**Background**

Many owners of flat-bottomed pools clear leaves and sand by hand, because there is no safe mains supply at the water. We supply equipment to a large pool manufacturer. It wants a cordless leaf-collecting pool robot to sell with its pools, 20,000 a year. It reopens our supply terms every year, so bought parts should be in standard sizes that several sources make.

**Goals**

- Clean a floor of up to 50 m² on one charge, working alone and turning back at walls.
- Run for 1.4 hours on a charge.
- Recharge within 3.5 hours from our existing adaptor (12.6 V, 2 A, 5.5 x 2.1 mm plug).
- Take in whole leaves, and keep sand of 0.3 mm and coarser.
- Hold at least 6 litres of debris.
- Keep the catch inside when the robot stops and while it is lifted out.
- Let the owner suit its path to the pool's shape without tools.
- Run its motors only under water.
- Let a service bench replace the battery or a motor without opening another part's seals.

**Constraints**

- Overall size within 550 mm wide, 450 mm long and 570 mm high, grip included.
- Mass under 5 kg, dry and empty.
- Lifted from above, by hand or with a pole hook, holding 2 kg of wet debris. With water still in the body, the lifting load is 120 N.
- IP68, at a depth of 3 m.
- Chlorinated water at 5 to 35 °C, and storage in the sun.
- Flat floors, with changes of slope of up to 5 degrees.

---

**What 67 watt-hours must do**

The pack's energy sets everything else. Six 18650 cells of 3.0 Ah, three in series and two in parallel, give 11.1 V x 6.0 Ah = 67 Wh. Three cells would last only half as long. The propeller may draw 3 A, the drive 0.6 A and the electronics 0.1 A, so the run is 6.0 / 3.7 = 1.6 hours. Cells of 2.6 Ah would give 5.2 / 3.7 = 1.4 hours, with no reserve for age.

**A bag above the hull**

At the size limits, a flat tray between the wheels would have about 450 x 450 mm. Six litres would fill that whole plan 30 mm deep, so inlet and drive would have to go under or over it, and the hull would have to open for emptying. So the debris goes up. A propeller at the foot of an upright chimney, 156 mm across, blows into a mesh bag tied round the chimney's mouth. The bag is 202 mm across, reaches 455 mm high and holds 6.9 litres. Its mesh is 250 micron.

Two half-round flaps on the chimney's lip lift with the stream and sink shut when it stops. Each is 21 ml of glass-filled polypropylene, which alone would press with only 21 x 0.13 = 2.7 g under water. So it is moulded round a steel bar of 60 x 12 x 4 mm, which adds 20 g. At 8 litres a second the stream leaves the chimney at 0.45 m/s and pushes each flap with about 0.9 N, four times that weight. The handle rises through the bag's top, so hand or hook reaches it with the bag in place.

**Leaves through an open throat**

The propeller is 130 mm across in a 136 mm throat, which leaves 3 mm at the tips. At 1,400 rpm its 34 mm pitch would move 10 litres a second without slip; I count on 8. Under the bell mouth, 15 mm above the floor, that gives about 1 m/s.

It needs an estimated 0.115 N m, and the gearmotor is rated at 0.14. A grille would hold back leaves, so there is none. A hand can therefore reach the blades under water. So a floor feeler must stop the propeller as soon as the hull is lifted or tipped. This need is still missed: a travel that lets 5 degree slopes pass, a signal through the pod's wall and the time in which the blades run down have to be worked out. That it stops before a child's hand gets in has to be tested.

**Heavy enough to sink**

One dry hull would be simple to wire. But the shoulders over the drive hold 3 litres, and the rest displaces about 3.3. Even at the 5 kg limit such a robot floats. So the hull floods from below, slots behind the chimney let its air out, and only three small rooms stay dry: the pod and two motor cans.

At 4.2 kg, about 0.9 kg of weight is left on the floor. A 230 g steel bar in the nose keeps the central wheel down.

**Keeping three rooms dry**

Both motors use the same can and nose. Each shaft runs on a 6900 bearing behind two greased 8 x 16 x 5 lip seals. The can closes on a face O-ring, squeezed by a quarter. The pod's ring is squeezed radially, so its flanges may flex. The switch is a magnet outside the pod that works a reed inside, so it needs no hole.

The propeller motor takes 33 W and delivers 17. A filled silicone sleeve carries the other 16 W to the can. At 2 K/W to the water, the motor reaches 35 + 32 = 67 °C, below its 90 °C cut-out. That is at 11.1 V. A full pack gives 12.6 V, so torque and heat at that voltage still have to be worked out, and the controller may have to hold the speed down.

**Driving on little grip**

One 7 W gearmotor gives 0.65 N m. A 30:60 gear pair brings that to about 1.2 N m at the wheels, or 18 N at the fins' 66 mm radius. Moving at 0.19 m/s takes roughly 3 N against the water. With 9 N on the floor and a friction of 0.5, the tyres hold at most 4.5 N. Grip is the limit, not torque.

The planets' teeth are the weakest: 25 N on 5.2 mm of module 1 gives about 20 MPa in acetal, and 30 MPa at the drive's 2 N m limit. The pinion overhangs its bearing by 24 mm, so the gearmotor's own shaft takes about 85 N sideways, and 140 N at that limit. That must be checked against the chosen motor.

**Paths that do not repeat**

Two drive motors could steer, but they need another sealed room and a sense of heading. I let the central wheel steer. Its axle pivots at one end. Going forward, the other end trails back to a stop; in reverse it returns to a fork and the robot runs straight. Each leg so leaves the last track.

A thumbwheel moves the stop between 2 and 15 degrees. With 244 mm between axles, the radius is 7 to 0.9 m. At 0.9 m a rigid rear axle would scrub each wheel by 25%, so the half shafts meet in a spur differential. The stop's screw has a 6 mm lead and could be driven back, so a leaf spring clicks into the thumbwheel's teeth.

A magnet in the central wheel swings a Hall sensor in the pod. When the swings stop, the robot has met a wall and reverses. Four passive rollers hang 10 to 12 mm above a flat floor and touch only where it slopes.

**Lifting by the chimney**

At 120 N the grip, a glass-filled polypropylene channel, sees about 8 MPa. Each leg passes 60 N through a 3.5 mm screw, and the 8 mm acetal spigot round it, into the chimney's wall.

The deck, drive and trapped water hang on the chimney with about 84 N, some 60 mm behind its axis. The two feet are 24 mm in front of it. Two more screws, 64.5 mm behind, therefore carry 84 x 84 / 88.5 = 80 N, or 40 N each.

**Mouldings, cloth and metal**

At 20,000 a year the body is injection moulded, with walls of about 2.5 mm and drafted sides.

- Deck, bottom plate and chimney are ASA, for the sun. The deck needs two slides for the corner rollers' bosses. The chimney's bore is narrowest 135 mm above the floor, where two cores meet.
- The pod cover is clear polycarbonate, so the charge lamps show. Shell and cans are ABS.
- Gears and bushes are acetal, since nylon would swell in water.
- Shafts are turned from 316. The drive bracket is stamped from 2 mm 316, and its 41 mm hole takes the motor nose and so sets the gears' centres.
- The bag is cut flat with dies and sewn. Only its hem is heat-set, in jersey that stretches 5% over the lip.

**Cables, assembly and service**

Pod and cans end in potted cables, joined by two sealed M8 connectors. One cable runs inside the chimney's front strut, the other under the deck.

Each room is closed and tested first. The propeller unit, pod, handle and flaps go on the chimney, and the chimney on the deck. Drive, central wheel and path setting go on the bottom plate. The drive's connector is joined, then the deck comes down over it all. Wheels, corner rollers and bag follow.

The propeller unit comes out downward through the throat. The pod and drive need the bottom plate off, 14 screws, because their connector lies on it.

**Check against the brief**

- 50 m²: to be tested. 0.19 m/s for 1.4 h past a 136 mm throat sweeps 130 m², or 2.6 passes on average.
- Turning back at walls: to be tested.
- 1.4 hours: to be tested. The sum gives 6.0 / 3.7 = 1.6 hours with new cells, and 1.4 down to 87% of capacity. Cells aged beyond that will fall short and need replacing; after how many charges has to be worked out from the cell maker's data.
- Recharge in 3.5 h: to be tested. 6.0 Ah at a steady 2 A takes 3.0 h, and the taper at the end adds to that. Half an hour is left for it. The jack takes the adaptor's 5.5 x 2.1 mm plug.
- Whole leaves: to be tested. Sand of 0.3 mm: met in the mesh, at 0.25 mm.
- 6 litres: met, 6.9.
- Catch kept in: missed for sand and small scraps, which can run back through the slits round the shut flaps and behind the handle legs, up to 1.4 mm wide. A rib closes the open channel of each leg level with the shut flaps, as it would leave a gap of about 9 x 6 mm. Soft lips must close the slits; their shape, and a hardness that a flap's 23 g can press shut, have to be worked out. That the flaps lift freely, and sink shut against the lips, has to be tested. For leaves, to be tested.
- Path set without tools: met, by thumbwheel.
- Motors only under water: to be tested. Two electrodes at 109 mm stop both motors when dry.
- Service: met, as each room keeps its own seals, though the pod and drive are slow to reach.
- Standard bought parts: met for bearings, seals, cells and motor faces, and for the lead screw and its nut. Bought finished, those two would be made to order, so they are plain stock rod and a stock nut, finished to our own drawing like the shafts. For the moulded M8 connectors and the nylon-cased magnets, several sources must still be found.
- Size: met, 480 x 403 x 510 mm within 550 x 450 x 570.
- Mass: not shown yet. I estimate 4.2 kg, but the sum of the pieces may come to 4.6, only 8% under the limit of 5, so they have to be weighed.
- 120 N lift with 2 kg of debris: to be tested. The grip sees only 8 MPa and the flaps about 4 MPa, but the screws' hold in the mouldings is not proven.
- IP68 at 3 m: to be tested.
- Water and sun: to be tested.
- 5 degree change of slope: to be tested with the robot's weight on its fins. The tail clears 7 when a fin stands upright under each wheel, but only about 5.5 when the wheels rest between two fins. If the soft fins give by 1 mm, the tail sinks 1.5 mm, or 0.7 degrees, and touches. In that case the bottom plate's rear edge must be raised or the fins stiffened.

**Open points**

The model below still lacks the floor feeler and the flaps' soft lips, which hold up its release.

design.py (build123d, millimetres) builds the pieces and their assembly, and ends with product, the parts list, where each made piece names the folder of its shop programs. Its other words: bodies: what moves as one, the first standing still; joins: how the copies of a body hold; joints: a tree, each at 0 in the pose drawn; after: joints that move first; holds_by: the pair that keeps a setting, or hand, or load; stops: copies that meet at the end of a range; couples: gears, screws, belts and cables; rolls: how it runs on the floor; cables: drawn only; order: each copy with the way it comes from, and how far; show: about six seconds of the product at work; comes_out: pulls right out; along: threaded on before the wire is fixed; bends: pressed aside as the other moves; yearly: how many are made in a year; spec: the ratings, loads, sizes and flows of such a product; drives: what moves each axis; tools: tool points with their payload; unit: two parts of one bought reducer or screw. Part 1 of 4:

FILE: design.py
"""Cordless leaf-collecting pool robot: x across, y along the travel (the pod end is -y), z up, origin under the chimney."""

from functools import cache
from math import acos, asin, atan2, cos, degrees, hypot, pi, radians, sin, sqrt, tan

from build123d import *


ADD, CUT, KEEP = Mode.ADD, Mode.SUBTRACT, Mode.INTERSECT
SIDES, STANDING = (-1, 1), (Align.CENTER, Align.CENTER, Align.MIN)

# Mouldings
WALL = 2.5
DRAFT, RIB_DRAFT = 1, 0.6
PLAY = 0.3  # between mouldings that slip together
PRESS = 0.08  # on the diameter of a steel part in a moulded seat
GLUE = 0.06  # play of a glued seat
PILOT = {2.9: 2.3, 3.5: 2.8, 4.2: 3.3}  # for thread-forming screws
CLEAR = {2.9: 3.2, 3.5: 3.9, 4: 4.5, 4.2: 4.6}  # for their shanks

# Deck
SEAM_Z = 22
NOSE_Y, NOSE_R, NOSE_ROUND = -189, 300, 14
TAIL_Y, TAIL_R, TAIL_CORNER, TAIL_ROUND = 215, 420, 22, 10
CROWN_Z, CROWN_R = 52.5, 2100
EAR_X, EAR_END_Y, EAR_INNER_X = 218, -62, 209
WING_X, WING_Y = 224, 16
FLANK_X = 191.5
BAY_Y, BAY_FOOT_Y, BAY_BACK_X, BAY_MOUTH_X, BAY_ROUND = -80, -148, 124, 133, 5
SCOOP_X, SCOOP_ROUND = (167.5, 201), 1.5
SLOT_X, SLOT_Y = 24.7, -113
WING_TIP_X, WING_TOP_Z, SLOT_WING_Y = 21, 57.8, (-155, -152)  # the horns over the slot
BLOCK_X, BLOCK_Z = (46, 64.5, 74.5), (43, 46.5, 37.5)
STEP_X, STEP_Z = (50.5, 71), (40, 28)  # the stepped seam in the blocks' front
DIMPLES = ((56, -173), (60, -102))
COLLAR_R, COLLAR_Z = 81, 63.5
FOOT_AT, FOOT_R, FOOT_SEAT_Z = (97, -24), 11, 55
COLLAR_SCREW_R, COLLAR_SCREW_ANGLES = 74.5, (60, 120)  # behind the feet, two screws hang the deck's heavy end on the chimney
COLLAR_BOSS_D, COLLAR_BOSS_L, SHUT_OFF = 7.4, 15, 3  # their bosses in the chimney's bore, and the taper of the land above each
CABLE_HOLE_AT = (-45, -77)

# Shoulders
HUMP_Z, HUMP_KNEE_X, HUMP_SLOPE, HUMP_BLEND = 164.5, 123, 32.5, 65
HUMP_FRONT_Y, HUMP_ROUND, HUMP_END_ROUND = 29, 56, 3.5
HUMP_BACK_Y = (172, 147)  # in the middle and at the ends
GUSSETS = ((156.5, 106), (184.5, 110))  # x, top
GUSSET_TOE_Y, END_LUG_Z = -30, (86, 107)
VENT_X, VENT_Y, VENT_W = (15, 30, 45, 60), (86, 104), 3  # they let the shoulders flood, or 3 litres of air would float the robot
CHANNEL_AT, CHANNEL_W, CHANNEL_Z, CHANNEL_SEAT_Z = (168.5, 37), 15, 66.5, 55

KEEL_Z, BILGE_Z, KEEL_X = 15, 17, (62, 105)
THROAT_R, MOUTH_R = 68, 20
WELL_Z = 27
DRAIN_D, DRAINS = 10, [(0, 185)] + [(s * x, y) for s in SIDES for x, y in ((145, 60), (145, 135), (160, -45), FOOT_AT)]  # the last pair lets a driver reach the foot screws
FLOOR_RIBS = ((-25, 200), (0, 186), (38, 200), (74, 195))  # angle and reach
DECK_SCREWS = [(s * x, y) for s in SIDES for x, y in ((150, -105), (200, -40), (112, -66), (165, 167), (60, 191))]
BAY_SCREWS = [(s * 88.5, -142) for s in SIDES]
TRIM_AT, TRIM, TRIM_PITCH, TRIM_THREAD_L, TRIM_HOLE_L = (57, -131), (20, 90, 16), 60, 8, 11  # under water it keeps the central wheel on the floor
TRIM_SCREWS = [(TRIM_AT[0], TRIM_AT[1] + s * TRIM_PITCH / 2) for s in SIDES]

# Side wheels and their drive
AXLE_Y, AXLE_Z = 88, 66
WHEEL_X, WHEEL_HUB_R, WHEEL_HUB_W = 193, 52, 34
TYRE_R, TREAD_R, FIN_R, TREAD_RIBS, FINS, TYRE_PARTING_Z = 56, 59.5, 66, 48, 12, 32
SHAFT_D, SHAFT_END, SHAFT_FLAT, SHAFT_FLAT_L, SHAFT_CHAMFER = 8, 222, 3, 24, 0.4
END_THREAD_D, END_THREAD_L, END_HOLE_L = 4, 11, 14
SUN_FLAT, SUN_FLAT_L, SHAFT_GAP = 2.5, 9, 1.2  # the half shafts' inner ends
SHAFT_GROOVE_D, E_CLIP_T, E_GROOVE_W = 6, 0.7, 0.75  # DIN 6799
BUSH_D, BUSH_L, BUSH_FLANGE, BUSH_GRIP, BUSH_BEAD, BUSH_SLIT, BUSH_X = 14, 10, 1.6, 2.3, 0.5, 3.2, 191
MODULE, PINION_TEETH, GEAR_TEETH, GEAR_W, BACKLASH = 1, 30, 60, 8, 0.2
CENTRES, MESH_ANGLE = MODULE * (PINION_TEETH + GEAR_TEETH) / 2, 36
DRIVE_X, DRIVE_Y, DRIVE_Z = 40, AXLE_Y + CENTRES * cos(radians(MESH_ANGLE)), AXLE_Z + CENTRES * sin(radians(MESH_ANGLE))
BRACKET_T, BRACKET_Z, BRACKET_Y, BRACKET_TAB_Y = 2, 31, (77, 158), 116
BRACKET_SCREWS, BRACKET_HOLE_D = ((62, 146), (95, 106)), 4

# Spur differential between the large gear and its cage
SUN_TEETH, PLANET_TEETH, SUN_W, PLANET_W, PLANET_L, PLANET_PIN = 24, 14, 5.2, 12, 18, (4, 24)
DIFF_W, DIFF_WEB, DIFF_HUB_D, DIFF_HUB_L, CAGE_R, PILLAR_D = PLANET_L + 2 * PLAY, 2.8, 13.2, 15, 24, 8
ORBIT = MODULE * (SUN_TEETH + PLANET_TEETH) / 2

# Sealed motor unit, used twice; z = 0 is the joint between can and nose
FLANGE_W, FLANGE_T, CASE_PITCH = 56, 4.4, 44
EAR_PITCH, EAR_R = 72, 6
CAN_BORE, CAN_L, CAN_WALL, CAN_DRAFT = 39.4, 112, 2, 0.55
HEAT_Z, HEAT_SQUEEZE, HEAT_SLIT = (3, 83), 0.15, 2  # the sleeve between the propeller's motor and its can
HEAT_PLAY, HEAT_RIBS, HEAT_RIB_D = 0.15, 6, 1  # its body clears the can, and only its ribs are squeezed
PILOT_D, PILOT_PLAY = 41, 0.15  # the nose's seat in the drive bracket
MOTOR_D, MOTOR_PILOT, MOTOR_PCD, MOTOR_SHAFT_D, MOTOR_SHAFT_L, MOTOR_FLAT = 36, 14, 28, 6, 15, 2.5  # 36 mm planetary gearmotor face
PROPELLER_MOTOR, DRIVE_MOTOR = (27, 57, 35.8), (41, 42, 28)  # gearbox length, motor length and diameter
PLATE_D, PLATE_T, PLATE_FLATS, PLATE_BORE, MOTOR_HOLE_D = 42, 2, 40, MOTOR_PILOT + 0.2, 3.4
CASE_RING, RING_CORD, GROOVE_W, GROOVE_DEPTH = 46, 2.5, 3.4, 1.9
BEARING_BORE, BEARING_SPLIT, BEARING_D, BEARING_W, BEARING_Z = 10, 13.8, 22, 6, -26  # 6900, stainless
BEARING_SEAT_D, BEARING_SEAT_L, JOURNAL_FIT_D, JOURNAL_LEAD = 21.97, 8, 10.005, 0.6  # the journal is k5; the bearing passes the seals' track untouched
SEAL_D, SEAL_W, SEAL_Z = 16, 5, -37.5  # lip seal 8 x 16 x 5
COUPLER_D, COUPLER_Z, COUPLER_L, COUPLER_MOUTH = 12, -7, 9, 6.6
COUPLER_BORE, COUPLER_FLAT, COUPLER_DRILL, COUPLER_FLOOR_Z, COUPLER_CONE = 6.02, 2.51, 5, -18, 1.5  # a broached D for the gearmotor's shaft, with room for the chips
SEAT_D, SEAT_FLAT, SEAT_Z, SEAT_L, THREAD_D, THREAD_L, THREAD_CHAMFER, RELIEF_W = 7, 2.5, -42, 16, 5, 10, 0.6, 1.6
SHIM_D, SHIM_T = 13, 1  # DIN 988
HUB_WASHER = (5.3, 15, 2)  # DIN 7349, thick enough to bridge the hub's bore
HUB_Z, HUB_L = SEAT_Z - SHIM_T, SEAT_L - SHIM_T + 0.5

# Motor cables: the pod and both units end in potted pigtails, which sealed M8 connectors join
CABLE_D, CABLE_BEND, POT_D, POT_L, POT_FLOOR = 4, 12.5, 8, 10, 2
LINK_D, LINK_L, LINK_TAIL_D, LINK_TAIL_L, LINK_THREAD_D, LINK_THREAD_L = 10, 18, 6.5, 9, 8, 7
LINK_Z, LINK_AT = 195, (-128, 14, 30)  # where the halves meet: beside the propeller's can, and on the bottom plate
CABLE_HOLE_D, TIE_W, TIE_T = LINK_D + 1, 3.6, 1

# Chimney, propeller, handle
CHIMNEY_R, CHIMNEY_Z, LIP_R, BORE_R = 78, 243, 82, 74.6
UNIT_Z = 103
VANE_Z, VANE_TOP_Z = 135, 160.5
PROP_PITCH, PROP_HUB_R, BLADES, BLADE_EDGE = 34, 13, 3, 0.8  # 8 litres a second for 0.115 N m at 1400 rpm
BLADE_SECTIONS = ((9, 16, 3.8), (16, 18, 3.6), (26, 21, 3.2), (40, 24, 2.7), (53, 23, 2.2), (61, 16, 1.7), (65, 7, 1.3))  # radius, width, thickness
CLIP_Z, CLIP_W, CLIP_H, CLIP_SPIGOT, CLIP_HOLE_D = 167.5, 14, 15, 8, 8.2
HANDLE_X, HANDLE_W, HANDLE_DEPTH, HANDLE_KNEE_Z, HANDLE_LEAN = 74.2, 14, 18, 266, 8
HANDLE_WAIST_Z, HANDLE_Z, HANDLE_ROUND = 340, 510, 30
BUTTON, BUTTON_T, LEDGE = (144, 50, 20), 2.8, 4  # the bag is buttoned between this flange and a ledge on each leg
FLAP_R, FLAP_T, FLAP_GAP, FLAP_AXIS, FLAP_OPEN = 79, 2, 0.4, 9.5, 80  # the non-return flaps on the chimney's lip
FLAP_EAR_R, FLAP_EAR_W, FLAP_PIN, FLAP_PIN_HOLE_D = 4.3, 3.8, (4, 24), 3.97  # the flaps turn on coiled spring pins
FLAP_BORE = 4.6  # it runs on the free end of an ISO 8750 pin, which stays up to 4.4 across
FLAP_WEIGHT, FLAP_WEIGHT_Y, FLAP_WEIGHT_WALL = (60, 12, 4), 33, 1.5  # the steel bar in each flap, or it would press with under 3 g in water
HANDLE_RIB_Z, HANDLE_RIB_PITCH = 200, 36
HOOD_END_Z, HOOD_POCKET = 79.5, 12
HOOD_GUSSETS = ((0, 81, -2), (30, 77.5, -8), (-30, 77.5, -8))  # angle, reach, toe

# Bag
CLOTH, CUFF_CLOTH, BAG_R, HEM_Z, HEM_ROUND, CUFF_Z, CUFF_TOP_Z, CUFF_WAVE, SEAM_LAP = 0.5, 1, 101, 213, 12, 222, 283, 11, 8
BAG_Z = 455  # it holds 6.9 litres
BAG_SLOT, WELT_T = (152, 48, 20), 2  # the hole in its top, and the elastic welt sewn round it
CORD_D, CORD_Z, CORD_ANGLES = 3, 218, (202, 195)  # the tails leave the hem at these angles
CORD_HOLES, CORD_HOLE_D = [(CHIMNEY_R + 3.6, angle) for angle in CORD_ANGLES], 4
LOCK_AT, LOCK_TILT, LOCK_HOLES = (-83.5, -48, 208.5), 35, 9

# Pod; its own z points out of the face from the joint between shell and cover
POD_Y, POD_Z = -114, 111
POD_R, POD_PITCH, POD_EAR_R, INSERT_D = 63.5, 96, 6, 5.8
POD_RING, POD_BORE_R, POD_DEPTH, POD_FLANGE = 113, 54.5, 30, 4
SPIGOT_R, SPIGOT_L, GLAND_L = (POD_RING + RING_CORD - GROOVE_DEPTH) / 2, 6, GROOVE_W  # the ring is squeezed radially, so the flanges may flex
DOME_R, DOME_Z, BAND_X, BAND_Z, BROW_Z, BROW_Y, RIM_Z = 57, 41, 28.5, 48, 18, 43, 7
ELECTRODE_AT, ELECTRODE_Z, ELECTRODE_BOSS_Z, ELECTRODE_D, ELECTRODE_L = (41, -2), 43, 34, 2.5, 14
ELECTRODE_CORD, ELECTRODE_GLAND, ELECTRODE_CLIP = 1.5, (4.8, 2), (8, 0.25)  # an O-ring under its head, and a push-on clip inside
LIGHT_Y, LIGHT_L, LIGHT_W, LENS_Z, LAMPS, LAMP_PITCH = -1.7, 35, 6.4, 2.2, 4, 7.6
LIGHT_PEG_X, LIGHT_PEG_D = 15, 2
PORT_Y, PORT_W, PORT_H, PORT_WELL_D, JACK_Z = -32, 33, 32, 16, 41
PORT_LUGS, PORT_NOTCH, BAND_RIB_X, BAND_RIB_Y = ((1.6, 6), (-2.4, -0.6)), 18, 24.5, (-34, -4)
BEZEL_X, BEZEL_T, BEZEL_GAP, BEZEL_SCREW_AT = 25.5, 2, 2.2, (20, 46.5)
KNOB_W, KNOB_L, SLIDER_SOLE, SWITCH_TRAVEL = 26, 22, 0.15, 5
JACK_FLANGE_D, JACK_D, SMALL_CORD, SMALL_SQUEEZE = 14, 8, 1.5, 0.35  # the O-rings under the jack and the slider
SWITCH_MAGNET, SWITCH_MAGNET_Z, REED_AT = (12, 7), 0.4, (-7.5, 20)  # along the reed, 2.5 mT with the slider up and 0.1 with it down
RIM_RIBS, RIM_RIB_PITCH, EAR_STRUTS = 5, 13.5, (-168, -135, -102)
CARRIER_INSET, CARRIER_WALL, CARRIER_PIPS = 4, 2, ((36, -20), (37, 11.5))
MAIN_Z, MAIN_X, MAIN_Y, BOARD_T, BOARD_HOLE_D = 16.4, 36, (-38, 33), 1.6, 3.2
MAIN_SCREWS = [(s * x, y) for s in SIDES for x, y in ((31, -30), (31, 11))]
LEG_X, LEG_Y, LEG_L = 33, -14, 10  # the carrier's legs on the battery
FRONT_Z, FRONT_X, FRONT_Y = 38, 23.5, (-19, 11)
FRONT_SCREWS = [(s * 5.3, -14.5) for s in SIDES]
PACK, PACK_Y, FOAM_T, FOAM_FITTED = (70, 56, 38), -8, 3, 2  # 3S2P 18650 pack
FOAM_CORNERS = [(-28, -18, 3), (28, -18, 3), (28, 18, 3), (-28, 18, 3)]
POD_CABLES = ((0, 33), (-42, -15))
JST = {"VH": (3.96, 3.9, 8.5, 10.9, 16.5), "XH": (2.5, 4.9, 5.8, 7, 9.8), "PH": (2, 3.9, 4.5, 6, 8), "ZH": (1.5, 3, 3.5, 4.5, 5.7)}  # pitch, length past the pins, depth, height, height when mated
JST_HOLE_D = {"VH": 1.7, "XH": 1, "PH": 0.75, "ZH": 0.7}
SOCKETS = {"Charge": (-26.5, "XH", 3), "Battery": (-13.5, "VH", 3), "Propeller": (-1.5, "VH", 2), "Drive": (8, "XH", 2), "Electrode": (16.5, "PH", 2), "Lamp": (26.5, "ZH", 6)}  # x, series, poles; no two alike
SOCKET_Y, FRONT_SOCKET_AT = 28, (0, 5)  # the row on the main board's back, above the battery, and the front board's socket
POD_LUG_X, POD_LUG_Z = 56, -34

# Central wheel and path setting
CASTER_Y, CASTER_R, CASTER_W, CASTER_HUB_R, CASTER_RIBS, SLEEVE_D, SLEEVE_X = -156, 28.5, 26, 23, 32, 12, 23.3
CASTER_AXLE_D, CASTER_AXLE_L, CASTER_AXLE_HEAD, CASTER_AXLE_X, CASTER_GRIP, KNUCKLE = 6, 85, (10, 2), 40.2, 6, 11
CASTER_KNURL_L = 18  # rolled to 6.2 under the hub's middle, so it still passes the pivot block
PIVOT_X, PIVOT_D, STEER, STEER_PIN_X = 36, 4, (2, 15), -38  # the least and the most that the wheel is set to swing
STEER_PIN_Y = [CASTER_Y + (PIVOT_X - STEER_PIN_X) * tan(radians(a)) + (CASTER_AXLE_D + PIVOT_D) / 2 / cos(radians(a)) for a in STEER]
STEER_TRAVEL = (STEER_PIN_Y[1] - STEER_PIN_Y[0]) / 2
FORK_X, FORK_T, FORK_Y, FORK_PEGS, FORK_PEG = -27.9, 6, (-6.6, 23), (0, 16), (3, 4)  # y from the axle
THUMB_X, THUMB_Y, THUMB_Z, THUMB_R, THUMB_W, THUMB_TEETH, THUMB_TOOTH, THUMB_LAND = -58.5, -117, 35.5, 19, 6, 28, 2.2, 2.1
LEAD_D, LEAD, JOURNAL_D, NUT_D, NUT_L, THUMB_HUB_L = 6, 6, 4, 9, 10, 3.5
NUT_Y = THUMB_Y - THUMB_HUB_L - NUT_L / 2 - STEER_TRAVEL
KNURL_D, COLLAR_L = 4.3, 1.5  # the thumbwheel's seat, and the screw's end beyond the stop clip
STOP_Y = NUT_Y - NUT_L / 2 - STEER_TRAVEL
SADDLE_Y = (STOP_Y - E_GROOVE_W - COLLAR_L - WALL - 0.4, THUMB_Y + THUMB_W + 3)
DETENT_T, DETENT_R, DETENT_Z, DETENT_ANGLES, DETENT_TIP, DETENT_SCREW_AT = 0.3, 1.2, 22, (75, 65), 2, (-32, -103)
DETENT_Y = (THUMB_Y + 0.5, THUMB_Y + THUMB_W - 0.5)
DETENT_FOOT_X, DETENT_FOOT_Y = (-35, -28.5), -99
DETENT_PEG_AT, DETENT_PEG, DETENT_HOLE_D = (DETENT_SCREW_AT[0], THUMB_Y + THUMB_W / 2), (2, 1.8), 2.1  # a peg behind the leaf keeps the foot from turning on its screw
WHEEL_MAGNET_R, WHEEL_MAGNET_Z, WHEEL_MAGNET = 13.5, 1.3, (14, 8)  # magnetised after moulding

# Rollers
CORNER_X, CORNER_Y, CORNER_Z, CORNER_R, CORNER_W, CORNER_PIN_D, CORNER_JOURNAL_D, SIPES = 219.5, -86, 31, 21, 17.5, 9, 10.2, 9
CORNER_HOLE_D, CORNER_BOSS_D, CORNER_SLIT = CORNER_PIN_D + 0.2, 14, (5.2, 7)
INNER_X, INNER_Y, INNER_Z, INNER_R, INNER_W, INNER_PIN = 100.5, -160, 31.5, 19.5, 12.5, (4, 24)


# ---------------------------------------------------------------- features

def lean(height, angle=DRAFT):
    return abs(height) * tan(radians(angle))


def polar(r, angle):
    return r * cos(radians(angle)), r * sin(radians(angle))


def both(x, y):
    """A place and its mirror image."""
    return [(s * x, y) for s in SIDES]


def outline(*corners):
    """A sketch through (x, y) corners; (x, y, r) is a rounded one."""
    with BuildSketch() as sketch:
        Polygon(*[c[:2] for c in corners], align=None)
        for x, y, r in (c for c in corners if len(c) == 3 and c[2] > 0):
            fillet(sketch.vertices().sort_by_distance((x, y, 0))[0], r)
    return sketch.sketch


def mirrored(*corners):
    """A symmetric sketch from the corners of its right half."""
    return outline(*corners, *[(-c[0], *c[1:]) for c in corners[::-1] if c[0]])


def oblong(length, width, corner, grow=0):
    """The corners of a rounded rectangle about the origin."""
    return [(a * (length / 2 + grow), b * (width / 2 + grow), corner + grow) for a, b in ((-1, -1), (1, -1), (1, 1), (-1, 1))]


def prism(sketch, z0, z1, draft=RIB_DRAFT, mode=ADD, on=Plane.XY):
    """Extrudes a sketch from z0 to z1 above a plane; its sides lean in toward z1."""
    solids = []
    for face in sketch.faces():
        solid = extrude(Pos(0, 0, z0) * face, abs(z1 - z0), dir=(0, 0, z1 - z0), mode=Mode.PRIVATE).solid()
        if draft:
            sides = [f for f in solid.faces() if abs(f.normal_at().Z) < 1e-6]
            solid = solid.draft(sides, Plane((0, 0, z0), z_dir=(0, 0, z1 - z0)), draft)
        solids.append(on.location * solid)
    add(solids, mode=mode)


def pad(x0, x1, y0, y1, z0, z1, r=0, draft=RIB_DRAFT, mode=ADD, on=Plane.XY):
    """A rectangular boss or pocket, at its full size at z0."""
    prism(outline((x0, y0, r), (x1, y0, r), (x1, y1, r), (x0, y1, r)), z0, z1, draft, mode, on)


def peg(d, z0, z1, draft=RIB_DRAFT, mode=ADD, on=Plane.XY):
    """A round boss or hole, d across at z0."""
    base, height = Plane((0, 0, z0), x_dir=(1, 0, 0), z_dir=(0, 0, z1 - z0)), abs(z1 - z0)
    with Locations(on.location * base.location):
        if draft:
            Cone(d / 2, d / 2 - lean(height, draft), height, align=STANDING, mode=mode)
        else:
            Cylinder(d / 2, height, align=STANDING, mode=mode)


def pilot(screw, z0, z1, mode=CUT):
    """The cored hole for a thread-forming screw, at its size half way down."""
    peg(PILOT[screw] + lean(z1 - z0, RIB_DRAFT), z0, z1, mode=mode)


def spun(*corners, mode=ADD, on=Plane.XY):
    """Revolves (r, z) corners about the plane's normal."""
    solid = revolve(Plane.XZ.location * outline(*corners).face(), Axis.Z, mode=Mode.PRIVATE).solid()
    add(on.location * solid, mode=mode)


def across(sketch, x0, x1, mode=ADD):
    """Extrudes a (y, z) sketch along x."""
    prism(sketch, x0, x1, 0, mode, Plane.YZ)


def along(sketch, y0, y1, mode=ADD):
    """Extrudes an (x, z) sketch along y."""
    prism(sketch, -y0, -y1, 0, mode, Plane.XZ)


def web(sketch, root, z0, z1, draft=RIB_DRAFT):
    """A rib in the plane x = 0 with a (y, z) outline, root thick at z0 and thinner toward z1."""
    with BuildPart() as rib:
        across(sketch, -root, root)
        pad(-root / 2, root / 2, -500, 500, z0, z1, draft=draft, mode=KEEP)
    return rib.part


def flatted(d, flat):
    """A round of diameter d with a flat on its +y side, flat from the centre."""
    with BuildSketch() as sketch:
        Circle(d / 2)
        with Locations((0, flat + d / 2)):
            Rectangle(d, d, mode=CUT)
    return sketch.sketch


def waisted(sketch, z0, z1):
    """A bore that two core pins make: at its size where they meet, with the least draft toward both ends."""
    for end in (z0, z1):
        prism(sketch, (z0 + z1) / 2, end, -RIB_DRAFT, CUT)


def disc(d):
    with BuildSketch() as sketch:
        Circle(d / 2)
    return sketch.sketch


def x_axis(y, z):
    """A plane whose normal runs along +x through (y, z)."""
    return Plane((0, y, z), x_dir=(0, 1, 0), z_dir=(1, 0, 0))


def y_axis(x, z):
    """A plane whose normal runs along +y through (x, z)."""
    return Plane((x, 0, z), x_dir=(1, 0, 0), z_dir=(0, 1, 0))


# ---------------------------------------------------------------- deck and bottom plate

BASE_Z = SEAM_Z - 4  # the deck's bodies start below the seam and are trimmed there
ROOF_Z = BLOCK_Z[0] - WALL
LEDGE_Z = CASTER_R - KNUCKLE / 2 - 0.2  # the fork stands on it, and the pivot block slides on it
NOTCHES = ((-1, *FORK_Y), (1, -KNUCKLE / 2 - 1.5, (PIVOT_X - SLOT_X) * tan(radians(STEER[1])) + KNUCKLE / 2 + 1.5))  # for both, in the sides of the wheel's slot
SADDLE_Z = THUMB_Z + JOURNAL_D / 2 + 0.15
FORK_SEATS = [(FORK_X, CASTER_Y + y) for y in FORK_PEGS]
COLLAR_SCREWS = [polar(COLLAR_SCREW_R, angle) for angle in COLLAR_SCREW_ANGLES]


def front_plan(inset, end_y=AXLE_Y):
    with BuildSketch() as plan:
        add(mirrored((EAR_X - inset, NOSE_Y - 10), (EAR_X - inset, EAR_END_Y), (WING_X - inset, WING_Y - inset, 6 - inset),
                     (FLANK_X - inset, WING_Y - inset), (FLANK_X - inset, end_y)))
        with Locations((0, NOSE_Y + NOSE_R)):
            Circle(NOSE_R - inset, mode=KEEP)
    return plan.sketch


def tail_plan(inset):
    with BuildSketch() as plan:
        add(mirrored((FLANK_X - inset, AXLE_Y), (FLANK_X - inset, TAIL_Y + 10)))
        with Locations((0, TAIL_Y - TAIL_R)):
            Circle(TAIL_R - inset, mode=KEEP)
        fillet([v for v in plan.vertices() if v.Y > AXLE_Y + 1], TAIL_CORNER - inset)
    return plan.sketch


def crown(inset):
    """Keeps what lies under the deck's cambered top."""
    with BuildSketch() as camber:
        with BuildLine():
            x, r = WING_X + 20, CROWN_R - inset
            z = CROWN_Z - CROWN_R + sqrt(r * r - x * x)
            ThreePointArc((-x, z), (0, CROWN_Z - inset), (x, z))
            Polyline((x, z), (x, 0), (-x, 0), (-x, z))
        make_face()
    along(camber.sketch, NOSE_Y - 20, TAIL_Y + 20, KEEP)


def crown_z(x):
    return CROWN_Z - x * x / (2 * CROWN_R)


def hump_top(x):
    """Height and slope of the shoulders' ridge: level, a blend, then a straight fall."""
    start = HUMP_KNEE_X - HUMP_BLEND * tan(radians(HUMP_SLOPE / 2))
    run = min(max(abs(x) - start, 0), HUMP_BLEND * sin(radians(HUMP_SLOPE)))
    slope = run / sqrt(HUMP_BLEND**2 - run**2)
    return HUMP_Z - HUMP_BLEND + sqrt(HUMP_BLEND**2 - run**2) - slope * max(abs(x) - start - run, 0), slope


def hump_back(x):
    return HUMP_BACK_Y[0] + (HUMP_BACK_Y[1] - HUMP_BACK_Y[0]) * (x / FLANK_X) ** 2


def hump_section(x, inset, fullness=0.68):
    top, slope = hump_top(x)
    knee, top = top - HUMP_ROUND, top - inset * hypot(1, slope)
    edges, feet = [], []
    for y, way in ((HUMP_FRONT_Y + inset, 1), (hump_back(x) - inset, -1)):
        bend = knee + fullness * (top - knee)
        foot, flank, pull = ((x, y + way * lean(z - BASE_Z + 2), z) for z in (BASE_Z - 2, knee, bend))
        edges += [Edge.make_line(foot, flank), Edge.make_bezier(flank, pull, (x, AXLE_Y + fullness * (flank[1] - AXLE_Y), top), (x, AXLE_Y, top))]
        feet.append(foot)
    return Wire([*edges, Edge.make_line(*feet)])


@cache
def hump(inset, stations=33, reach=196):
    with BuildPart() as body:
        add(Solid.make_loft([hump_section(reach * (2 * k / (stations - 1) - 1), inset) for k in range(stations)]))
        pad(inset - FLANK_X, FLANK_X - inset, 0, TAIL_Y, BASE_Z, HUMP_Z + 5, draft=DRAFT, mode=KEEP)
        fillet([e for e in body.edges() if abs(e.center().X) > FLANK_X - 7 and e.center().Z > BASE_Z + 1], HUMP_END_ROUND - inset)
    return body.part


@cache
def blocks(inset):
    """The two blocks beside the central wheel, and the bridge behind it."""
    (x0, x1, x2), (z0, z1, z2), corner = BLOCK_X, BLOCK_Z, 0.41 * inset
    with BuildPart() as body:
        along(mirrored((0, z0 - inset), (x0 - 0.6 + inset, z0 - inset), (x0 + inset, z1 - inset), (x1 - corner, z1 - inset), (x2 - 0.4 - inset, z2 - corner),
                       (x2 + 0.1 - inset, BASE_Z)), NOSE_Y - 5, BAY_Y)
        prism(front_plan(inset), BASE_Z, CROWN_Z + 5, DRAFT, KEEP)
    return body.part


def scoop(side, inset):
    """The sloping facet between the nose and the corner ear."""
    floor, sections = SEAM_Z + WALL - inset, []
    for x, tilt, foot_y, slope in ((SCOOP_X[0] - inset, -1.5, -134, 1.4), (SCOOP_X[1] + 1 + inset, 1, -107, 0.5)):
        y = foot_y + inset * (hypot(1, slope) - slope)
        sections.append(Wire.make_polygon([(side * x, y, floor), (side * (x + tilt), y + 30 * slope, floor + 30), (side * (x + tilt), -170, floor + 30), (side * x, -170, floor)]))
    return Solid.make_loft(sections, ruled=True)


@cache
def bay(inset):
    """The hollow under the pod: a floor at the rim and a ramp up to the crown."""
    low = mirrored((BAY_MOUTH_X + 18 + inset, NOSE_Y), (BAY_MOUTH_X - 8 + inset, BAY_FOOT_Y + 0.3 * inset, 10))
    high = mirrored((BAY_MOUTH_X + 19 + inset, NOSE_Y), (BAY_BACK_X + inset, BAY_Y + 0.3 * inset, 22))
    return Solid.make_loft([Pos(0, 0, z - inset) * s.wire() for s, z in ((low, SEAM_Z + WALL), (high, CROWN_Z + 1))], ruled=True)


@cache
def apron(inset):
    floor = SEAM_Z + WALL - inset
    with BuildPart() as body:
        prism(front_plan(inset), BASE_Z, CROWN_Z + 5, DRAFT)
        crown(inset)
        fillet([e for e in body.edges() if e.center().Z > ROOF_Z - 5 and e.center().Y < EAR_END_Y - 60], NOSE_ROUND - inset)
        add(bay(inset), mode=CUT)
        hollow = [(e, e.center()) for e in body.edges() if abs(e.center().X) < BAY_MOUTH_X + 12 and e.center().Z > floor + 1]
        rim = [e for e, c in hollow if bay(inset).shell().distance_to(e @ 0.5) < 0.01 and (c.Z > ROOF_Z or c.Y < BAY_FOOT_Y + 5)]
        fillet(rim, BAY_ROUND - inset)
        if not inset:
            fillet([e for e in body.edges() if abs(e.center().Y - WING_Y) < 1 and e.center().Z > ROOF_Z - 3], 2)
        for s in SIDES:
            add(scoop(s, inset), mode=CUT)
            pad(s * (SCOOP_X[1] - 1.5 - inset), s * (EAR_INNER_X + 0.5 + inset), CORNER_Y - 40, CORNER_Y + 9 + inset, CROWN_Z, floor, 2 + inset, DRAFT, CUT)
        if not inset:
            skins = [scoop(s, 0).shell() for s in SIDES]
            scooped = [(e, e.center()) for e in body.edges() if min(skin.distance_to(e @ 0.5) for skin in skins) < 0.01]
            fillet([e for e, c in scooped if c.Z > ROOF_Z or (c.Y < CORNER_Y - 45 and c.Z > floor + 1)], SCOOP_ROUND)
    return body.part


@cache
def deck_body(inset):
    """The deck as one solid, inset from its outside."""
    with BuildPart() as tail:
        prism(tail_plan(inset), BASE_Z, CROWN_Z + 5, DRAFT)
        crown(inset)
        fillet([e for e in tail.edges() if e.center().Z > ROOF_Z - 5 and e.center().Y > AXLE_Y + 5], TAIL_ROUND - inset)
    with BuildPart() as body:
        add([apron(inset), blocks(inset), tail.part, hump(inset)])
        with BuildPart():
            peg(2 * (COLLAR_R + 0.5 - inset), BASE_Z + 15, COLLAR_Z - inset, DRAFT)
            with Locations(*both(*FOOT_AT)):
                peg(2 * (FOOT_R - WALL - PLAY - inset), ROOF_Z, FOOT_SEAT_Z - inset, DRAFT)
        with BuildPart(mode=CUT):
            peg(2 * (CHIMNEY_R + 3.6 + inset), HUMP_Z + 2, COLLAR_Z - inset, DRAFT, ADD)  # the shoulders wrap round the chimney
            with Locations(*both(*CHANNEL_AT)):
                half = CHANNEL_W / 2 + 0.8 + inset
                prism(mirrored((half, -20), (half, half, half - 0.5)), HUMP_Z - 15, CHANNEL_Z - inset)
                if inset:
                    pad(-6 - inset, 6 + inset, -12, 4 + inset, CHANNEL_Z, CHANNEL_SEAT_Z - 0.5 - inset, 3, DRAFT)
    return body.part


def stepped_seam(gap):
    """The bottom plate's lips in the front of the blocks, as an (x, z) sketch."""
    (x0, x1), (z0, z1) = STEP_X, STEP_Z
    return mirrored((x0 - 0.2 + gap, z0 + gap, 1.5), (x0 + 0.2 + gap, z1 + gap, 1.5), (x1 + gap, z1 + gap, 1.5), (x1 + 0.4 + gap, BASE_Z - 1))


def axle_slot(gap):
    """The slot for a bush in the shoulder's end wall, as a (y, z) sketch about the cross shaft."""
    half = BUSH_D / 2 + gap
    with BuildSketch() as slot:
        add(mirrored((half, 0), (half + lean(AXLE_Z - BASE_Z), BASE_Z - AXLE_Z)))
        Circle(half)
    return Pos(AXLE_Y, AXLE_Z) * slot.sketch


def seam_windows():
    """The deck's openings for the plate's lips and tongues, and for the thumbwheel."""
    along(stepped_seam(0), NOSE_Y - 5, NOSE_Y + 16)
    with BuildPart() as slot:  # wider inside, for the bush's bead
        across(axle_slot(BUSH_BEAD + PLAY), FLANK_X - 6, FLANK_X)
        pad(0, BUSH_X - BUSH_GRIP + 1.1, 0, TAIL_Y, BASE_Z, AXLE_Z + BUSH_D, draft=DRAFT, mode=KEEP)
        across(axle_slot(0.1), FLANK_X - 6, FLANK_X + 2)
    add([slot.part, slot.part.mirror(Plane.YZ)])
    with Locations((THUMB_X, THUMB_Y)):
        pad(-THUMB_R - 1.5, THUMB_R + 1.5, -1.2, THUMB_W + 1.2, BASE_Z, CROWN_Z, draft=DRAFT)


def roller_pin_slots():
    with Locations(*both(INNER_X, INNER_Y)):
        pad(-INNER_PIN[1] / 2 - 0.7, INNER_PIN[1] / 2 + 0.7, -2.5, 2.5, SEAM_Z - 1, INNER_Z + INNER_PIN[0] / 2 + 0.05, draft=2.2)


@cache
def gussets():
    """The right shoulder's gussets."""
    with BuildPart() as ribs:
        for x, top in GUSSETS:
            foot, back = crown_z(x) - 1, hump_back(x)
            wall_y = HUMP_FRONT_Y + (9 if top > hump_top(x)[0] - 20 else 2)
            with Locations((x, 0)):
                add(web(outline((GUSSET_TOE_Y - 1, foot), (wall_y, top), (wall_y + 9, top), (wall_y + 9, foot)), 3.2, foot, top + 1))
                add(web(outline((back + 11, foot), (back - 3, AXLE_Z + 14), (back - 7, AXLE_Z + 14), (back - 7, foot)), 2.6, foot, top))
        pad(GUSSETS[1][0], FLANK_X - 1.7, HUMP_FRONT_Y + 6, HUMP_FRONT_Y + 18, *END_LUG_Z, 0.8)  # the lug between the outer gusset and the end wall
        add(hump(WALL / 2), mode=CUT)
    return ribs.part


@cache
def make_deck():
    gap = INNER_W / 2 + PLAY
    with BuildPart() as under:  # screw bosses and ribs
        with Locations(*DECK_SCREWS):
            peg(8, CROWN_Z, WELL_Z)
        (rib_x, rib_end_y), (_, rib_y) = DECK_SCREWS[-5:-3]
        for s in SIDES:
            pad(s * (COLLAR_R - 5), s * (EAR_X - 1), rib_y - 1, rib_y + 1, CROWN_Z, WELL_Z + 7)
            pad(s * (rib_x + 1), s * (rib_x - 1), rib_end_y, HUMP_FRONT_Y + 2, CROWN_Z, WELL_Z + 7)
        crown(WALL / 2)
        for x, y in DECK_SCREWS:
            with Locations((x, y)):
                peg(PILOT[3.5] + 0.1, WELL_Z, crown_z(x) - WALL - 0.3, mode=CUT)
    with BuildPart() as lugs:  # of an inner roller
        for x0, x1, y0, top in ((gap, 14.7, -5, 37.5), (-gap, -16.5, -6.5, 38)):
            pad(x0, x1, y0, 6, SEAM_Z + WALL - 0.2, top, 1.8, 1.5)
        fillet([e for e in lugs.edges() if e.center().Z > 37], 1.2)
        prism(outline((-9.3, -7), (-11, -4.8), (-12.7, -7)), SEAM_Z + WALL - 0.2, 39, -1.5, CUT)  # the flute down the inner lug
    with BuildPart() as seat:  # of a chimney foot
        peg(2 * FOOT_R, crown_z(FOOT_AT[0]) - 1.5, FOOT_SEAT_Z, DRAFT)
        pad(1, 20, -20, 20, ROOF_Z, COLLAR_Z, mode=KEEP)
        peg(2 * (FOOT_R - WALL - 1), ROOF_Z, COLLAR_Z, 0, CUT)
    with BuildPart() as right:
        add([gussets(), Pos(INNER_X, INNER_Y) * lugs.part, Pos(*FOOT_AT) * seat.part])
        peg(CORNER_BOSS_D, EAR_X - 1.5, CORNER_X + 1, DRAFT, on=x_axis(CORNER_Y, CORNER_Z))
        with Locations((SLOT_X + 1.7, 0)):  # the pod's cradle
            z = BLOCK_Z[0] - 1
            add(web(outline((NOSE_Y + 4, z), (CASTER_Y, 58), (CASTER_Y + 6, 58), (POD_Y - 17, 51.5), (BAY_Y - 4, 51.5), (BAY_Y - 4, 49), (POD_Y + 14, z)), 2.6, z, 60))
            along(outline((0, z), (0, z + 4.5), (1.1, z + 4.5), (1.15, z + 0.9, 3), (5, z + 0.8), (5, z)), NOSE_Y + 13, POD_Y + 12)  # the cove at its root
        along(outline((SLOT_X + 1.5, 52), (WING_TIP_X, WING_TOP_Z - 0.8), (WING_TIP_X, WING_TOP_Z), (SLOT_X + 1.5, WING_TOP_Z)), *SLOT_WING_Y)
        with Locations(BAY_SCREWS[1]):
            peg(7.6, SEAM_Z, SEAM_Z + 14)
        with Locations(CHANNEL_AT):
            peg(11.2, CHANNEL_SEAT_Z - 1, CHANNEL_Z - 0.5)

    with BuildPart() as deck:
        add(deck_body(0))
        add(deck_body(WALL), mode=CUT)
        with BuildPart(mode=CUT):
            pad(-250, 250, -250, 250, 0, SEAM_Z, draft=0)
            peg(2 * THROAT_R, COLLAR_Z - WALL - 1, COLLAR_Z + 1, 0)
            pad(-SLOT_X - 0.3, SLOT_X + 0.3, NOSE_Y - 5, SLOT_Y, CROWN_Z, BASE_Z, draft=0)
            seam_windows()
            with Locations(*both(INNER_X, INNER_Y)):
                pad(-gap, gap, -30, INNER_R + 1.5, CROWN_Z, BASE_Z, draft=0)
            with Locations(*both(*CHANNEL_AT)):  # the square window before each screw well
                pad(-6, 6, -12, -3.5, CHANNEL_Z + 1, CHANNEL_SEAT_Z - 0.5, draft=DRAFT)
        with BuildPart():
            add([under.part, right.part, right.part.mirror(Plane.YZ)])
            # the spigot that centres the chimney
            spun((BORE_R - 2.6, COLLAR_Z - 1), (BORE_R - 0.2, COLLAR_Z - 1), (BORE_R - 0.3, COLLAR_Z + 2.3), (BORE_R - 0.9, COLLAR_Z + 3), (BORE_R - 2.4, COLLAR_Z + 3))
            # path setting: tongues over the fork and the pivot block, pivot socket, keepers over the lead screw
            for s, y0, y1 in NOTCHES:
                pad(s * (SLOT_X + 0.5), s * (SLOT_X + 2.9), CASTER_Y + y0 + 0.8, CASTER_Y + y1 - 0.8, ROOF_Z + 1, 2 * CASTER_R - LEDGE_Z)
            with Locations((PIVOT_X, CASTER_Y)):
                peg(9, ROOF_Z + 1, 2 * CASTER_R - LEDGE_Z)
            for y in SADDLE_Y:
                pad(THUMB_X - 4, THUMB_X + 4, y, y + WALL, BLOCK_Z[1] - 1, SADDLE_Z)
            with Locations(LINK_AT[:2]):  # keeper over the drive's connector
                pad(4 - LINK_L, LINK_L - 4, -1, 1, crown_z(LINK_AT[0]) - 1.5, LINK_AT[2] + LINK_D / 2 + 0.2)
        with BuildPart(mode=CUT):
            roller_pin_slots()
            with Locations((PIVOT_X, CASTER_Y)):
                peg(PIVOT_D + 0.25, CASTER_R, ROOF_Z, 0)
            with Locations(*BAY_SCREWS):
                pilot(3.5, SEAM_Z, SEAM_Z + 12, ADD)
            for s in SIDES:
                peg(CORNER_HOLE_D, s * (EAR_INNER_X - 1), s * (CORNER_X + 2), 0, on=x_axis(CORNER_Y, CORNER_Z))
            with Locations(*both(*FOOT_AT)):
                peg(CLEAR[4.2], ROOF_Z, COLLAR_Z, 0)
            with Locations(*COLLAR_SCREWS):  # the spigot is notched for the chimney's bosses
                peg(COLLAR_BOSS_D + 4 * PLAY, COLLAR_Z + 4, COLLAR_Z, DRAFT)
                peg(CLEAR[3.5], COLLAR_Z - WALL - 1, COLLAR_Z + 1, 0)
            with Locations(*both(*CHANNEL_AT)):
                peg(7.8, CHANNEL_Z + 1, CHANNEL_SEAT_Z, DRAFT)
                peg(CLEAR[3.5], CHANNEL_SEAT_Z - 5, CHANNEL_SEAT_Z + 1, 0)
            with Locations(*[at for dimple in DIMPLES for at in both(*dimple)]):
                peg(6.5, BLOCK_Z[1] + 1, BLOCK_Z[1] - 0.5, 20)
            with Locations(CABLE_HOLE_AT):
                peg(CABLE_HOLE_D, ROOF_Z, CROWN_Z + 1, 0)
            with Locations(*[at for x in VENT_X for at in both(x, 0)]):
                pad(-VENT_W / 2, VENT_W / 2, *VENT_Y, HUMP_Z - 6, HUMP_Z + 1, 1.2, 0)
    return deck.part


@cache
def plate_body(inset):
    """The bottom plate as one solid up to the seam, inset from its outside."""
    with BuildSketch() as plan:
        add([front_plan(inset), tail_plan(inset)])
        add(mirrored((SLOT_X + inset, NOSE_Y - 5), (SLOT_X + inset, SLOT_Y + inset)), mode=CUT)
        with Locations(*both(INNER_X, INNER_Y - 10)):
            Rectangle(INNER_W + 2 * (PLAY + inset), 2 * (INNER_R + 11.5 + inset), mode=CUT)
    with BuildPart() as body:
        prism(plan.sketch, SEAM_Z, KEEL_Z - 1, 4)
        along(mirrored((KEEL_X[0], KEEL_Z + inset), (KEEL_X[1], BILGE_Z + inset), (250, BILGE_Z + inset), (250, SEAM_Z + 1)), NOSE_Y - 5, TAIL_Y + 5, KEEP)
    return body.part


def throat(inset):
    """The bell mouth, which draws from all round; inset is into its wall."""
    top, r, keel = COLLAR_Z - WALL, THROAT_R + inset, KEEL_Z + inset
    with BuildPart() as bell:
        spun((0, top), (r, top), (r + lean(top - KEEL_Z), keel, MOUTH_R - inset), (r + MOUTH_R + 2 - inset, keel), (r + MOUTH_R + 2 - inset, KEEL_Z - 2), (0, KEEL_Z - 2))
        if inset:
            along(mirrored((KEEL_X[0], KEEL_Z + 1), (KEEL_X[1], BILGE_Z + 1), (KEEL_X[1], 0)), -200, 200, CUT)
    return bell.part


def plate_hollows():
    """The screw wells and the hollow towers, all open to the floor."""
    with Locations(*DECK_SCREWS):
        peg(8.6, KEEL_Z - 1, WELL_Z - WALL, DRAFT)
    with Locations(*BAY_SCREWS):
        peg(8.2, KEEL_Z - 1, SEAM_Z - 2, DRAFT)
    with Locations(*TRIM_SCREWS):
        peg(9.4, KEEL_Z - 1, SEAM_Z - WALL, DRAFT)
    with Locations(*both(*CHANNEL_AT)):
        peg(7.4, KEEL_Z - 1, WELL_Z + 8, DRAFT)

@cache
def make_bottom_plate():
    floor = BILGE_Z + 0.2  # within the floor everywhere
    with BuildPart() as lips:  # they rise into the blocks and line the wheel's slot
        prism(front_plan(0), BASE_Z, STEP_Z[0] + 1, DRAFT)
        pad(-SLOT_X - 0.4, SLOT_X + 0.4, NOSE_Y - 5, SLOT_Y + 0.4, STEP_Z[0] + 2, BASE_Z - 1, draft=DRAFT, mode=CUT)
        with BuildPart(mode=CUT):
            prism(front_plan(WALL - 0.4, TAIL_Y), STEP_Z[0] + 2, BASE_Z - 1, RIB_DRAFT)
            pad(-SLOT_X - WALL, SLOT_X + WALL, NOSE_Y - 5, SLOT_Y + WALL, BASE_Z - 2, STEP_Z[0] + 3, mode=CUT)
        along(stepped_seam(-0.4), NOSE_Y - 5, SLOT_Y + 5, KEEP)
        pad(-100, 100, NOSE_Y - 5, 0, 0, SEAM_Z, draft=0, mode=CUT)
        for s, y0, y1 in NOTCHES:
            pad(s * (SLOT_X - 2), s * (SLOT_X + 5), CASTER_Y + y0 - 0.4, CASTER_Y + y1 + 0.4, STEP_Z[0] + 1, LEDGE_Z, mode=CUT)
    with BuildPart() as right:
        # the tongue that closes the shoulder's slot and carries a bush, with its brace
        across(axle_slot(-0.3), FLANK_X - 8, FLANK_X)
        pad(FLANK_X - 4, FLANK_X - 0.3, 0, TAIL_Y, BILGE_Z + 1.5, AXLE_Z - 3, draft=DRAFT, mode=KEEP)
        with Locations(Location((0, AXLE_Y, 0), (0, 0, -90))):
            add(web(outline((FLANK_X - 22, floor), (FLANK_X - 9, AXLE_Z - 5), (FLANK_X - 2, AXLE_Z - 5), (FLANK_X - 2, floor)), 2.6, BILGE_Z, AXLE_Z))
        peg(BUSH_D + 0.2, FLANK_X - 25, FLANK_X + 2, 0, CUT, x_axis(AXLE_Y, AXLE_Z))
        peg(BUSH_D + 1.4, FLANK_X - 25, BUSH_X - BUSH_GRIP + 0.1, 0, CUT, x_axis(AXLE_Y, AXLE_Z))
        # posts under the inner roller's pin
        with Locations((INNER_X, INNER_Y)):
            for way in SIDES:
                pad(way * (INNER_W / 2 + PLAY + 0.4), way * INNER_PIN[1] / 2, -2.3, 2.3, BILGE_Z + 1.5, INNER_Z - 1.4, draft=2.2)
        peg(INNER_PIN[0] + 0.1, INNER_X - 15, INNER_X + 15, 0, CUT, x_axis(INNER_Y, INNER_Z))
        # tabs that locate the deck, and floor ribs
        for y in (WING_Y + 40, AXLE_Y + 45):
            pad(FLANK_X - WALL - PLAY - 2, FLANK_X - WALL - PLAY, y - 8, y + 8, floor, SEAM_Z + 4, draft=2)
        for angle, end in FLOOR_RIBS:
            with Locations(Rot(0, 0, angle)):
                pad(THROAT_R + 5, end, -1, 1, floor, WELL_Z - 2)
        pad(127, 129, -75, 180, floor, WELL_Z - 2)
        with Locations(BAY_SCREWS[1]):
            peg(12, floor, SEAM_Z)
        with Locations(CHANNEL_AT):
            peg(12, floor, WELL_Z + 10.5)
            peg(7.4, WELL_Z + 10, CHANNEL_SEAT_Z - 3)
    with BuildPart() as seats:
        with Locations(*DECK_SCREWS):
            peg(13, floor, WELL_Z)
        with Locations(*TRIM_SCREWS):
            peg(14, floor, SEAM_Z)
        # drive: a cradle for the can and bosses for the bracket
        with Locations((DRIVE_X - 75, DRIVE_Y)):
            add(web(mirrored((22, floor), (14, DRIVE_Z - 15)), 3, floor, DRIVE_Z))
            pad(-7, 7, -1.3, 1.3, floor, DRIVE_Z - 40)
        peg(CAN_BORE + 2 * CAN_WALL - 1, DRIVE_X - 85, DRIVE_X - 65, 0, CUT, x_axis(DRIVE_Y, DRIVE_Z))
        with Locations(*BRACKET_SCREWS):
            peg(8, floor, BRACKET_Z)
            pad(-11, 0, -1, 1, floor, BRACKET_Z)
        pad(BRACKET_X + 3 * BRACKET_T, BRACKET_SCREWS[1][0], AXLE_Y - 1, AXLE_Y + 1, floor, BRACKET_Z)
        # two forks take the tails of the drive's connector, and any pull on its cables
        x, y, z = LINK_AT
        for s in SIDES:
            pad(x + s * (LINK_L + 0.2), x + s * (LINK_L + 2.6), y - 7, y + 7, floor, z + 4)
        half = LINK_TAIL_D / 2 + 0.1
        across(Pos(y, z) * mirrored((half + 0.6, 5), (half, -half, half - 0.1)), x - LINK_L - 3, x + LINK_L + 3, CUT)
        # path setting: seats of the fork, pivot socket, saddles, guide for the nut carrier, boss and peg for the detent
        with Locations(*FORK_SEATS):
            pad(-3.4, 1.9, -3.4, 3.4, floor, LEDGE_Z)
        with Locations((PIVOT_X, CASTER_Y)):
            peg(9, floor, LEDGE_Z)
        for y in SADDLE_Y:
            pad(THUMB_X - 5, THUMB_X + 5, y - 0.2, y + WALL + 0.2, floor, SADDLE_Z)
        half = JOURNAL_D / 2 + 0.1
        along(Pos(THUMB_X, THUMB_Z) * mirrored((half + 0.1, 4), (half, -half, half - 0.1)), SADDLE_Y[0] - 1, SADDLE_Y[1] + WALL + 1, CUT)
        for s in SIDES:
            pad(THUMB_X + s * 1.6, THUMB_X + s * 3.6, SADDLE_Y[0] + 1, THUMB_Y - 3, floor, SEAM_Z + 3)
        with Locations(DETENT_SCREW_AT):
            peg(6.5, floor, DETENT_Z)
            pad(-1.5, 1.5, THUMB_Y + 1 - DETENT_SCREW_AT[1], 0, floor, DETENT_Z)
        with Locations((*DETENT_PEG_AT, DETENT_Z)):
            r, height = DETENT_PEG[0] / 2, DETENT_PEG[1]
            spun((0, 0), (r, 0), (r - lean(height), height, r / 2), (0, height))

    with BuildPart() as plate:
        add(plate_body(0))
        add(plate_body(WALL), mode=CUT)
        add([lips.part, throat(WALL), right.part, right.part.mirror(Plane.YZ), seats.part])
        with BuildPart(mode=CUT):
            add(throat(0))
            plate_hollows()
            with Locations(*DECK_SCREWS, *BAY_SCREWS):
                peg(CLEAR[3.5], KEEL_Z, WELL_Z + 1, 0)
            with Locations(*TRIM_SCREWS):
                peg(CLEAR[4], KEEL_Z, SEAM_Z + 1, 0)
            with Locations(*both(*CHANNEL_AT)):
                pilot(3.5, CHANNEL_SEAT_Z - 3, WELL_Z + 7, ADD)
            with Locations(*BRACKET_SCREWS):
                pilot(3.5, BRACKET_Z, floor + 1, ADD)
            with Locations((PIVOT_X, CASTER_Y)):
                peg(PIVOT_D + 0.25, LEDGE_Z, floor + 0.5, 0)
            with Locations(*FORK_SEATS):
                peg(FORK_PEG[0] + 0.1, LEDGE_Z, floor + 0.5, 0)
            with Locations(DETENT_SCREW_AT):
                peg(PILOT[2.9], KEEL_Z - 1, DETENT_Z, 0)
            pad(THUMB_X - 11, THUMB_X + 11, THUMB_Y - 1, THUMB_Y + THUMB_W + 1, KEEL_Z - 1, SEAM_Z - 3, draft=0)
            with Locations(*DRAINS):
                peg(DRAIN_D, KEEL_Z - 1, SEAM_Z - 1, 0)
    return plate.part


def make_trim_weight():
    with BuildPart() as bar:
        Box(*TRIM, align=STANDING)
        with GridLocations(0, TRIM_PITCH, 1, 2):  # M4
            spun((0, 0), (2, 0), (2, TRIM_THREAD_L), (1.65, TRIM_THREAD_L), (1.65, TRIM_HOLE_L), (0, TRIM_HOLE_L + 1), mode=CUT)
    return bar.part


# ---------------------------------------------------------------- chimney, handle and bag

POD = Plane((0, POD_Y, POD_Z), x_dir=(1, 0, 0), z_dir=(0, -1, 0))
POST_X = EAR_PITCH / 2
CABLE_Z = POD_Z + POD_CABLES[0][1]
FOOT_SOLE_Z, FOOT_TOP_Z, FOOT_SLOPE, FOOT_RELIEF_R = 51.2, 70.5, 8, COLLAR_R + 2.5
WAIST_X = HANDLE_X - lean(HANDLE_WAIST_Z - HANDLE_KNEE_Z, HANDLE_LEAN)
COLLAR_BOSS_Z = COLLAR_Z + COLLAR_BOSS_L
FLAP_Z = CHIMNEY_Z + FLAP_AXIS
HANDLE_HOLES = ((PILOT[3.5], CLIP_Z), (FLAP_PIN_HOLE_D, FLAP_Z))


def pod_outline(grow):
    """The pod's flange: a circle with four square ears."""
    with BuildSketch() as flange:
        Circle(POD_R + grow)
        RectangleRounded(POD_PITCH + 2 * (POD_EAR_R + grow), POD_PITCH + 2 * (POD_EAR_R + grow), POD_EAR_R + grow)
        fillet([v for v in flange.vertices() if abs(hypot(v.X, v.Y) - POD_R - grow) < 1e-3 and min(abs(v.X), abs(v.Y)) > 5], 8 - grow)
    return flange.sketch


def bore(grow):
    """The chimney's bore, narrowest under the struts."""
    r = BORE_R + grow
    spun((0, COLLAR_Z - 1), (r + lean(VANE_Z - COLLAR_Z + 1, 0.55), COLLAR_Z - 1), (r, VANE_Z), (r + lean(CHIMNEY_Z + 1 - VANE_Z, 0.55), CHIMNEY_Z + 1), (0, CHIMNEY_Z + 1))


def foot(inset):
    """The right foot as a solid, inset from its outside."""
    (x, y), r = FOOT_AT, FOOT_R - inset
    with BuildPart() as body:
        prism(outline((CHIMNEY_R - 18, y - r - 0.8), (x + r, y - r + 0.1, r - 0.2), (x + r, y + r - 0.1, r - 0.2), (CHIMNEY_R - 18, y + r + 0.8)), FOOT_SOLE_Z - inset, 85, RIB_DRAFT)
        top = FOOT_TOP_Z - inset
        along(outline((x + FOOT_R, top), (50, top + lean(x + FOOT_R - 50, FOOT_SLOPE)), (50, 40), (x + FOOT_R, 40)), y - 20, y + 20, KEEP)
    return body.part


def foot_step(mode):
    """The foot's outer half stands on the deck's seat."""
    pad(0, 20, -20, 20, 40, FOOT_SEAT_Z + 0.2, draft=3, mode=mode)


def collar_lanes():
    """The room above the collar screws' bosses, widening up to the struts."""
    half = COLLAR_BOSS_D / 2 + 1
    with Locations(*[Rot(0, 0, angle) for angle in COLLAR_SCREW_ANGLES]):
        pad(COLLAR_SCREW_R - half, CHIMNEY_R, -half, half, COLLAR_BOSS_Z, VANE_Z, draft=-SHUT_OFF)
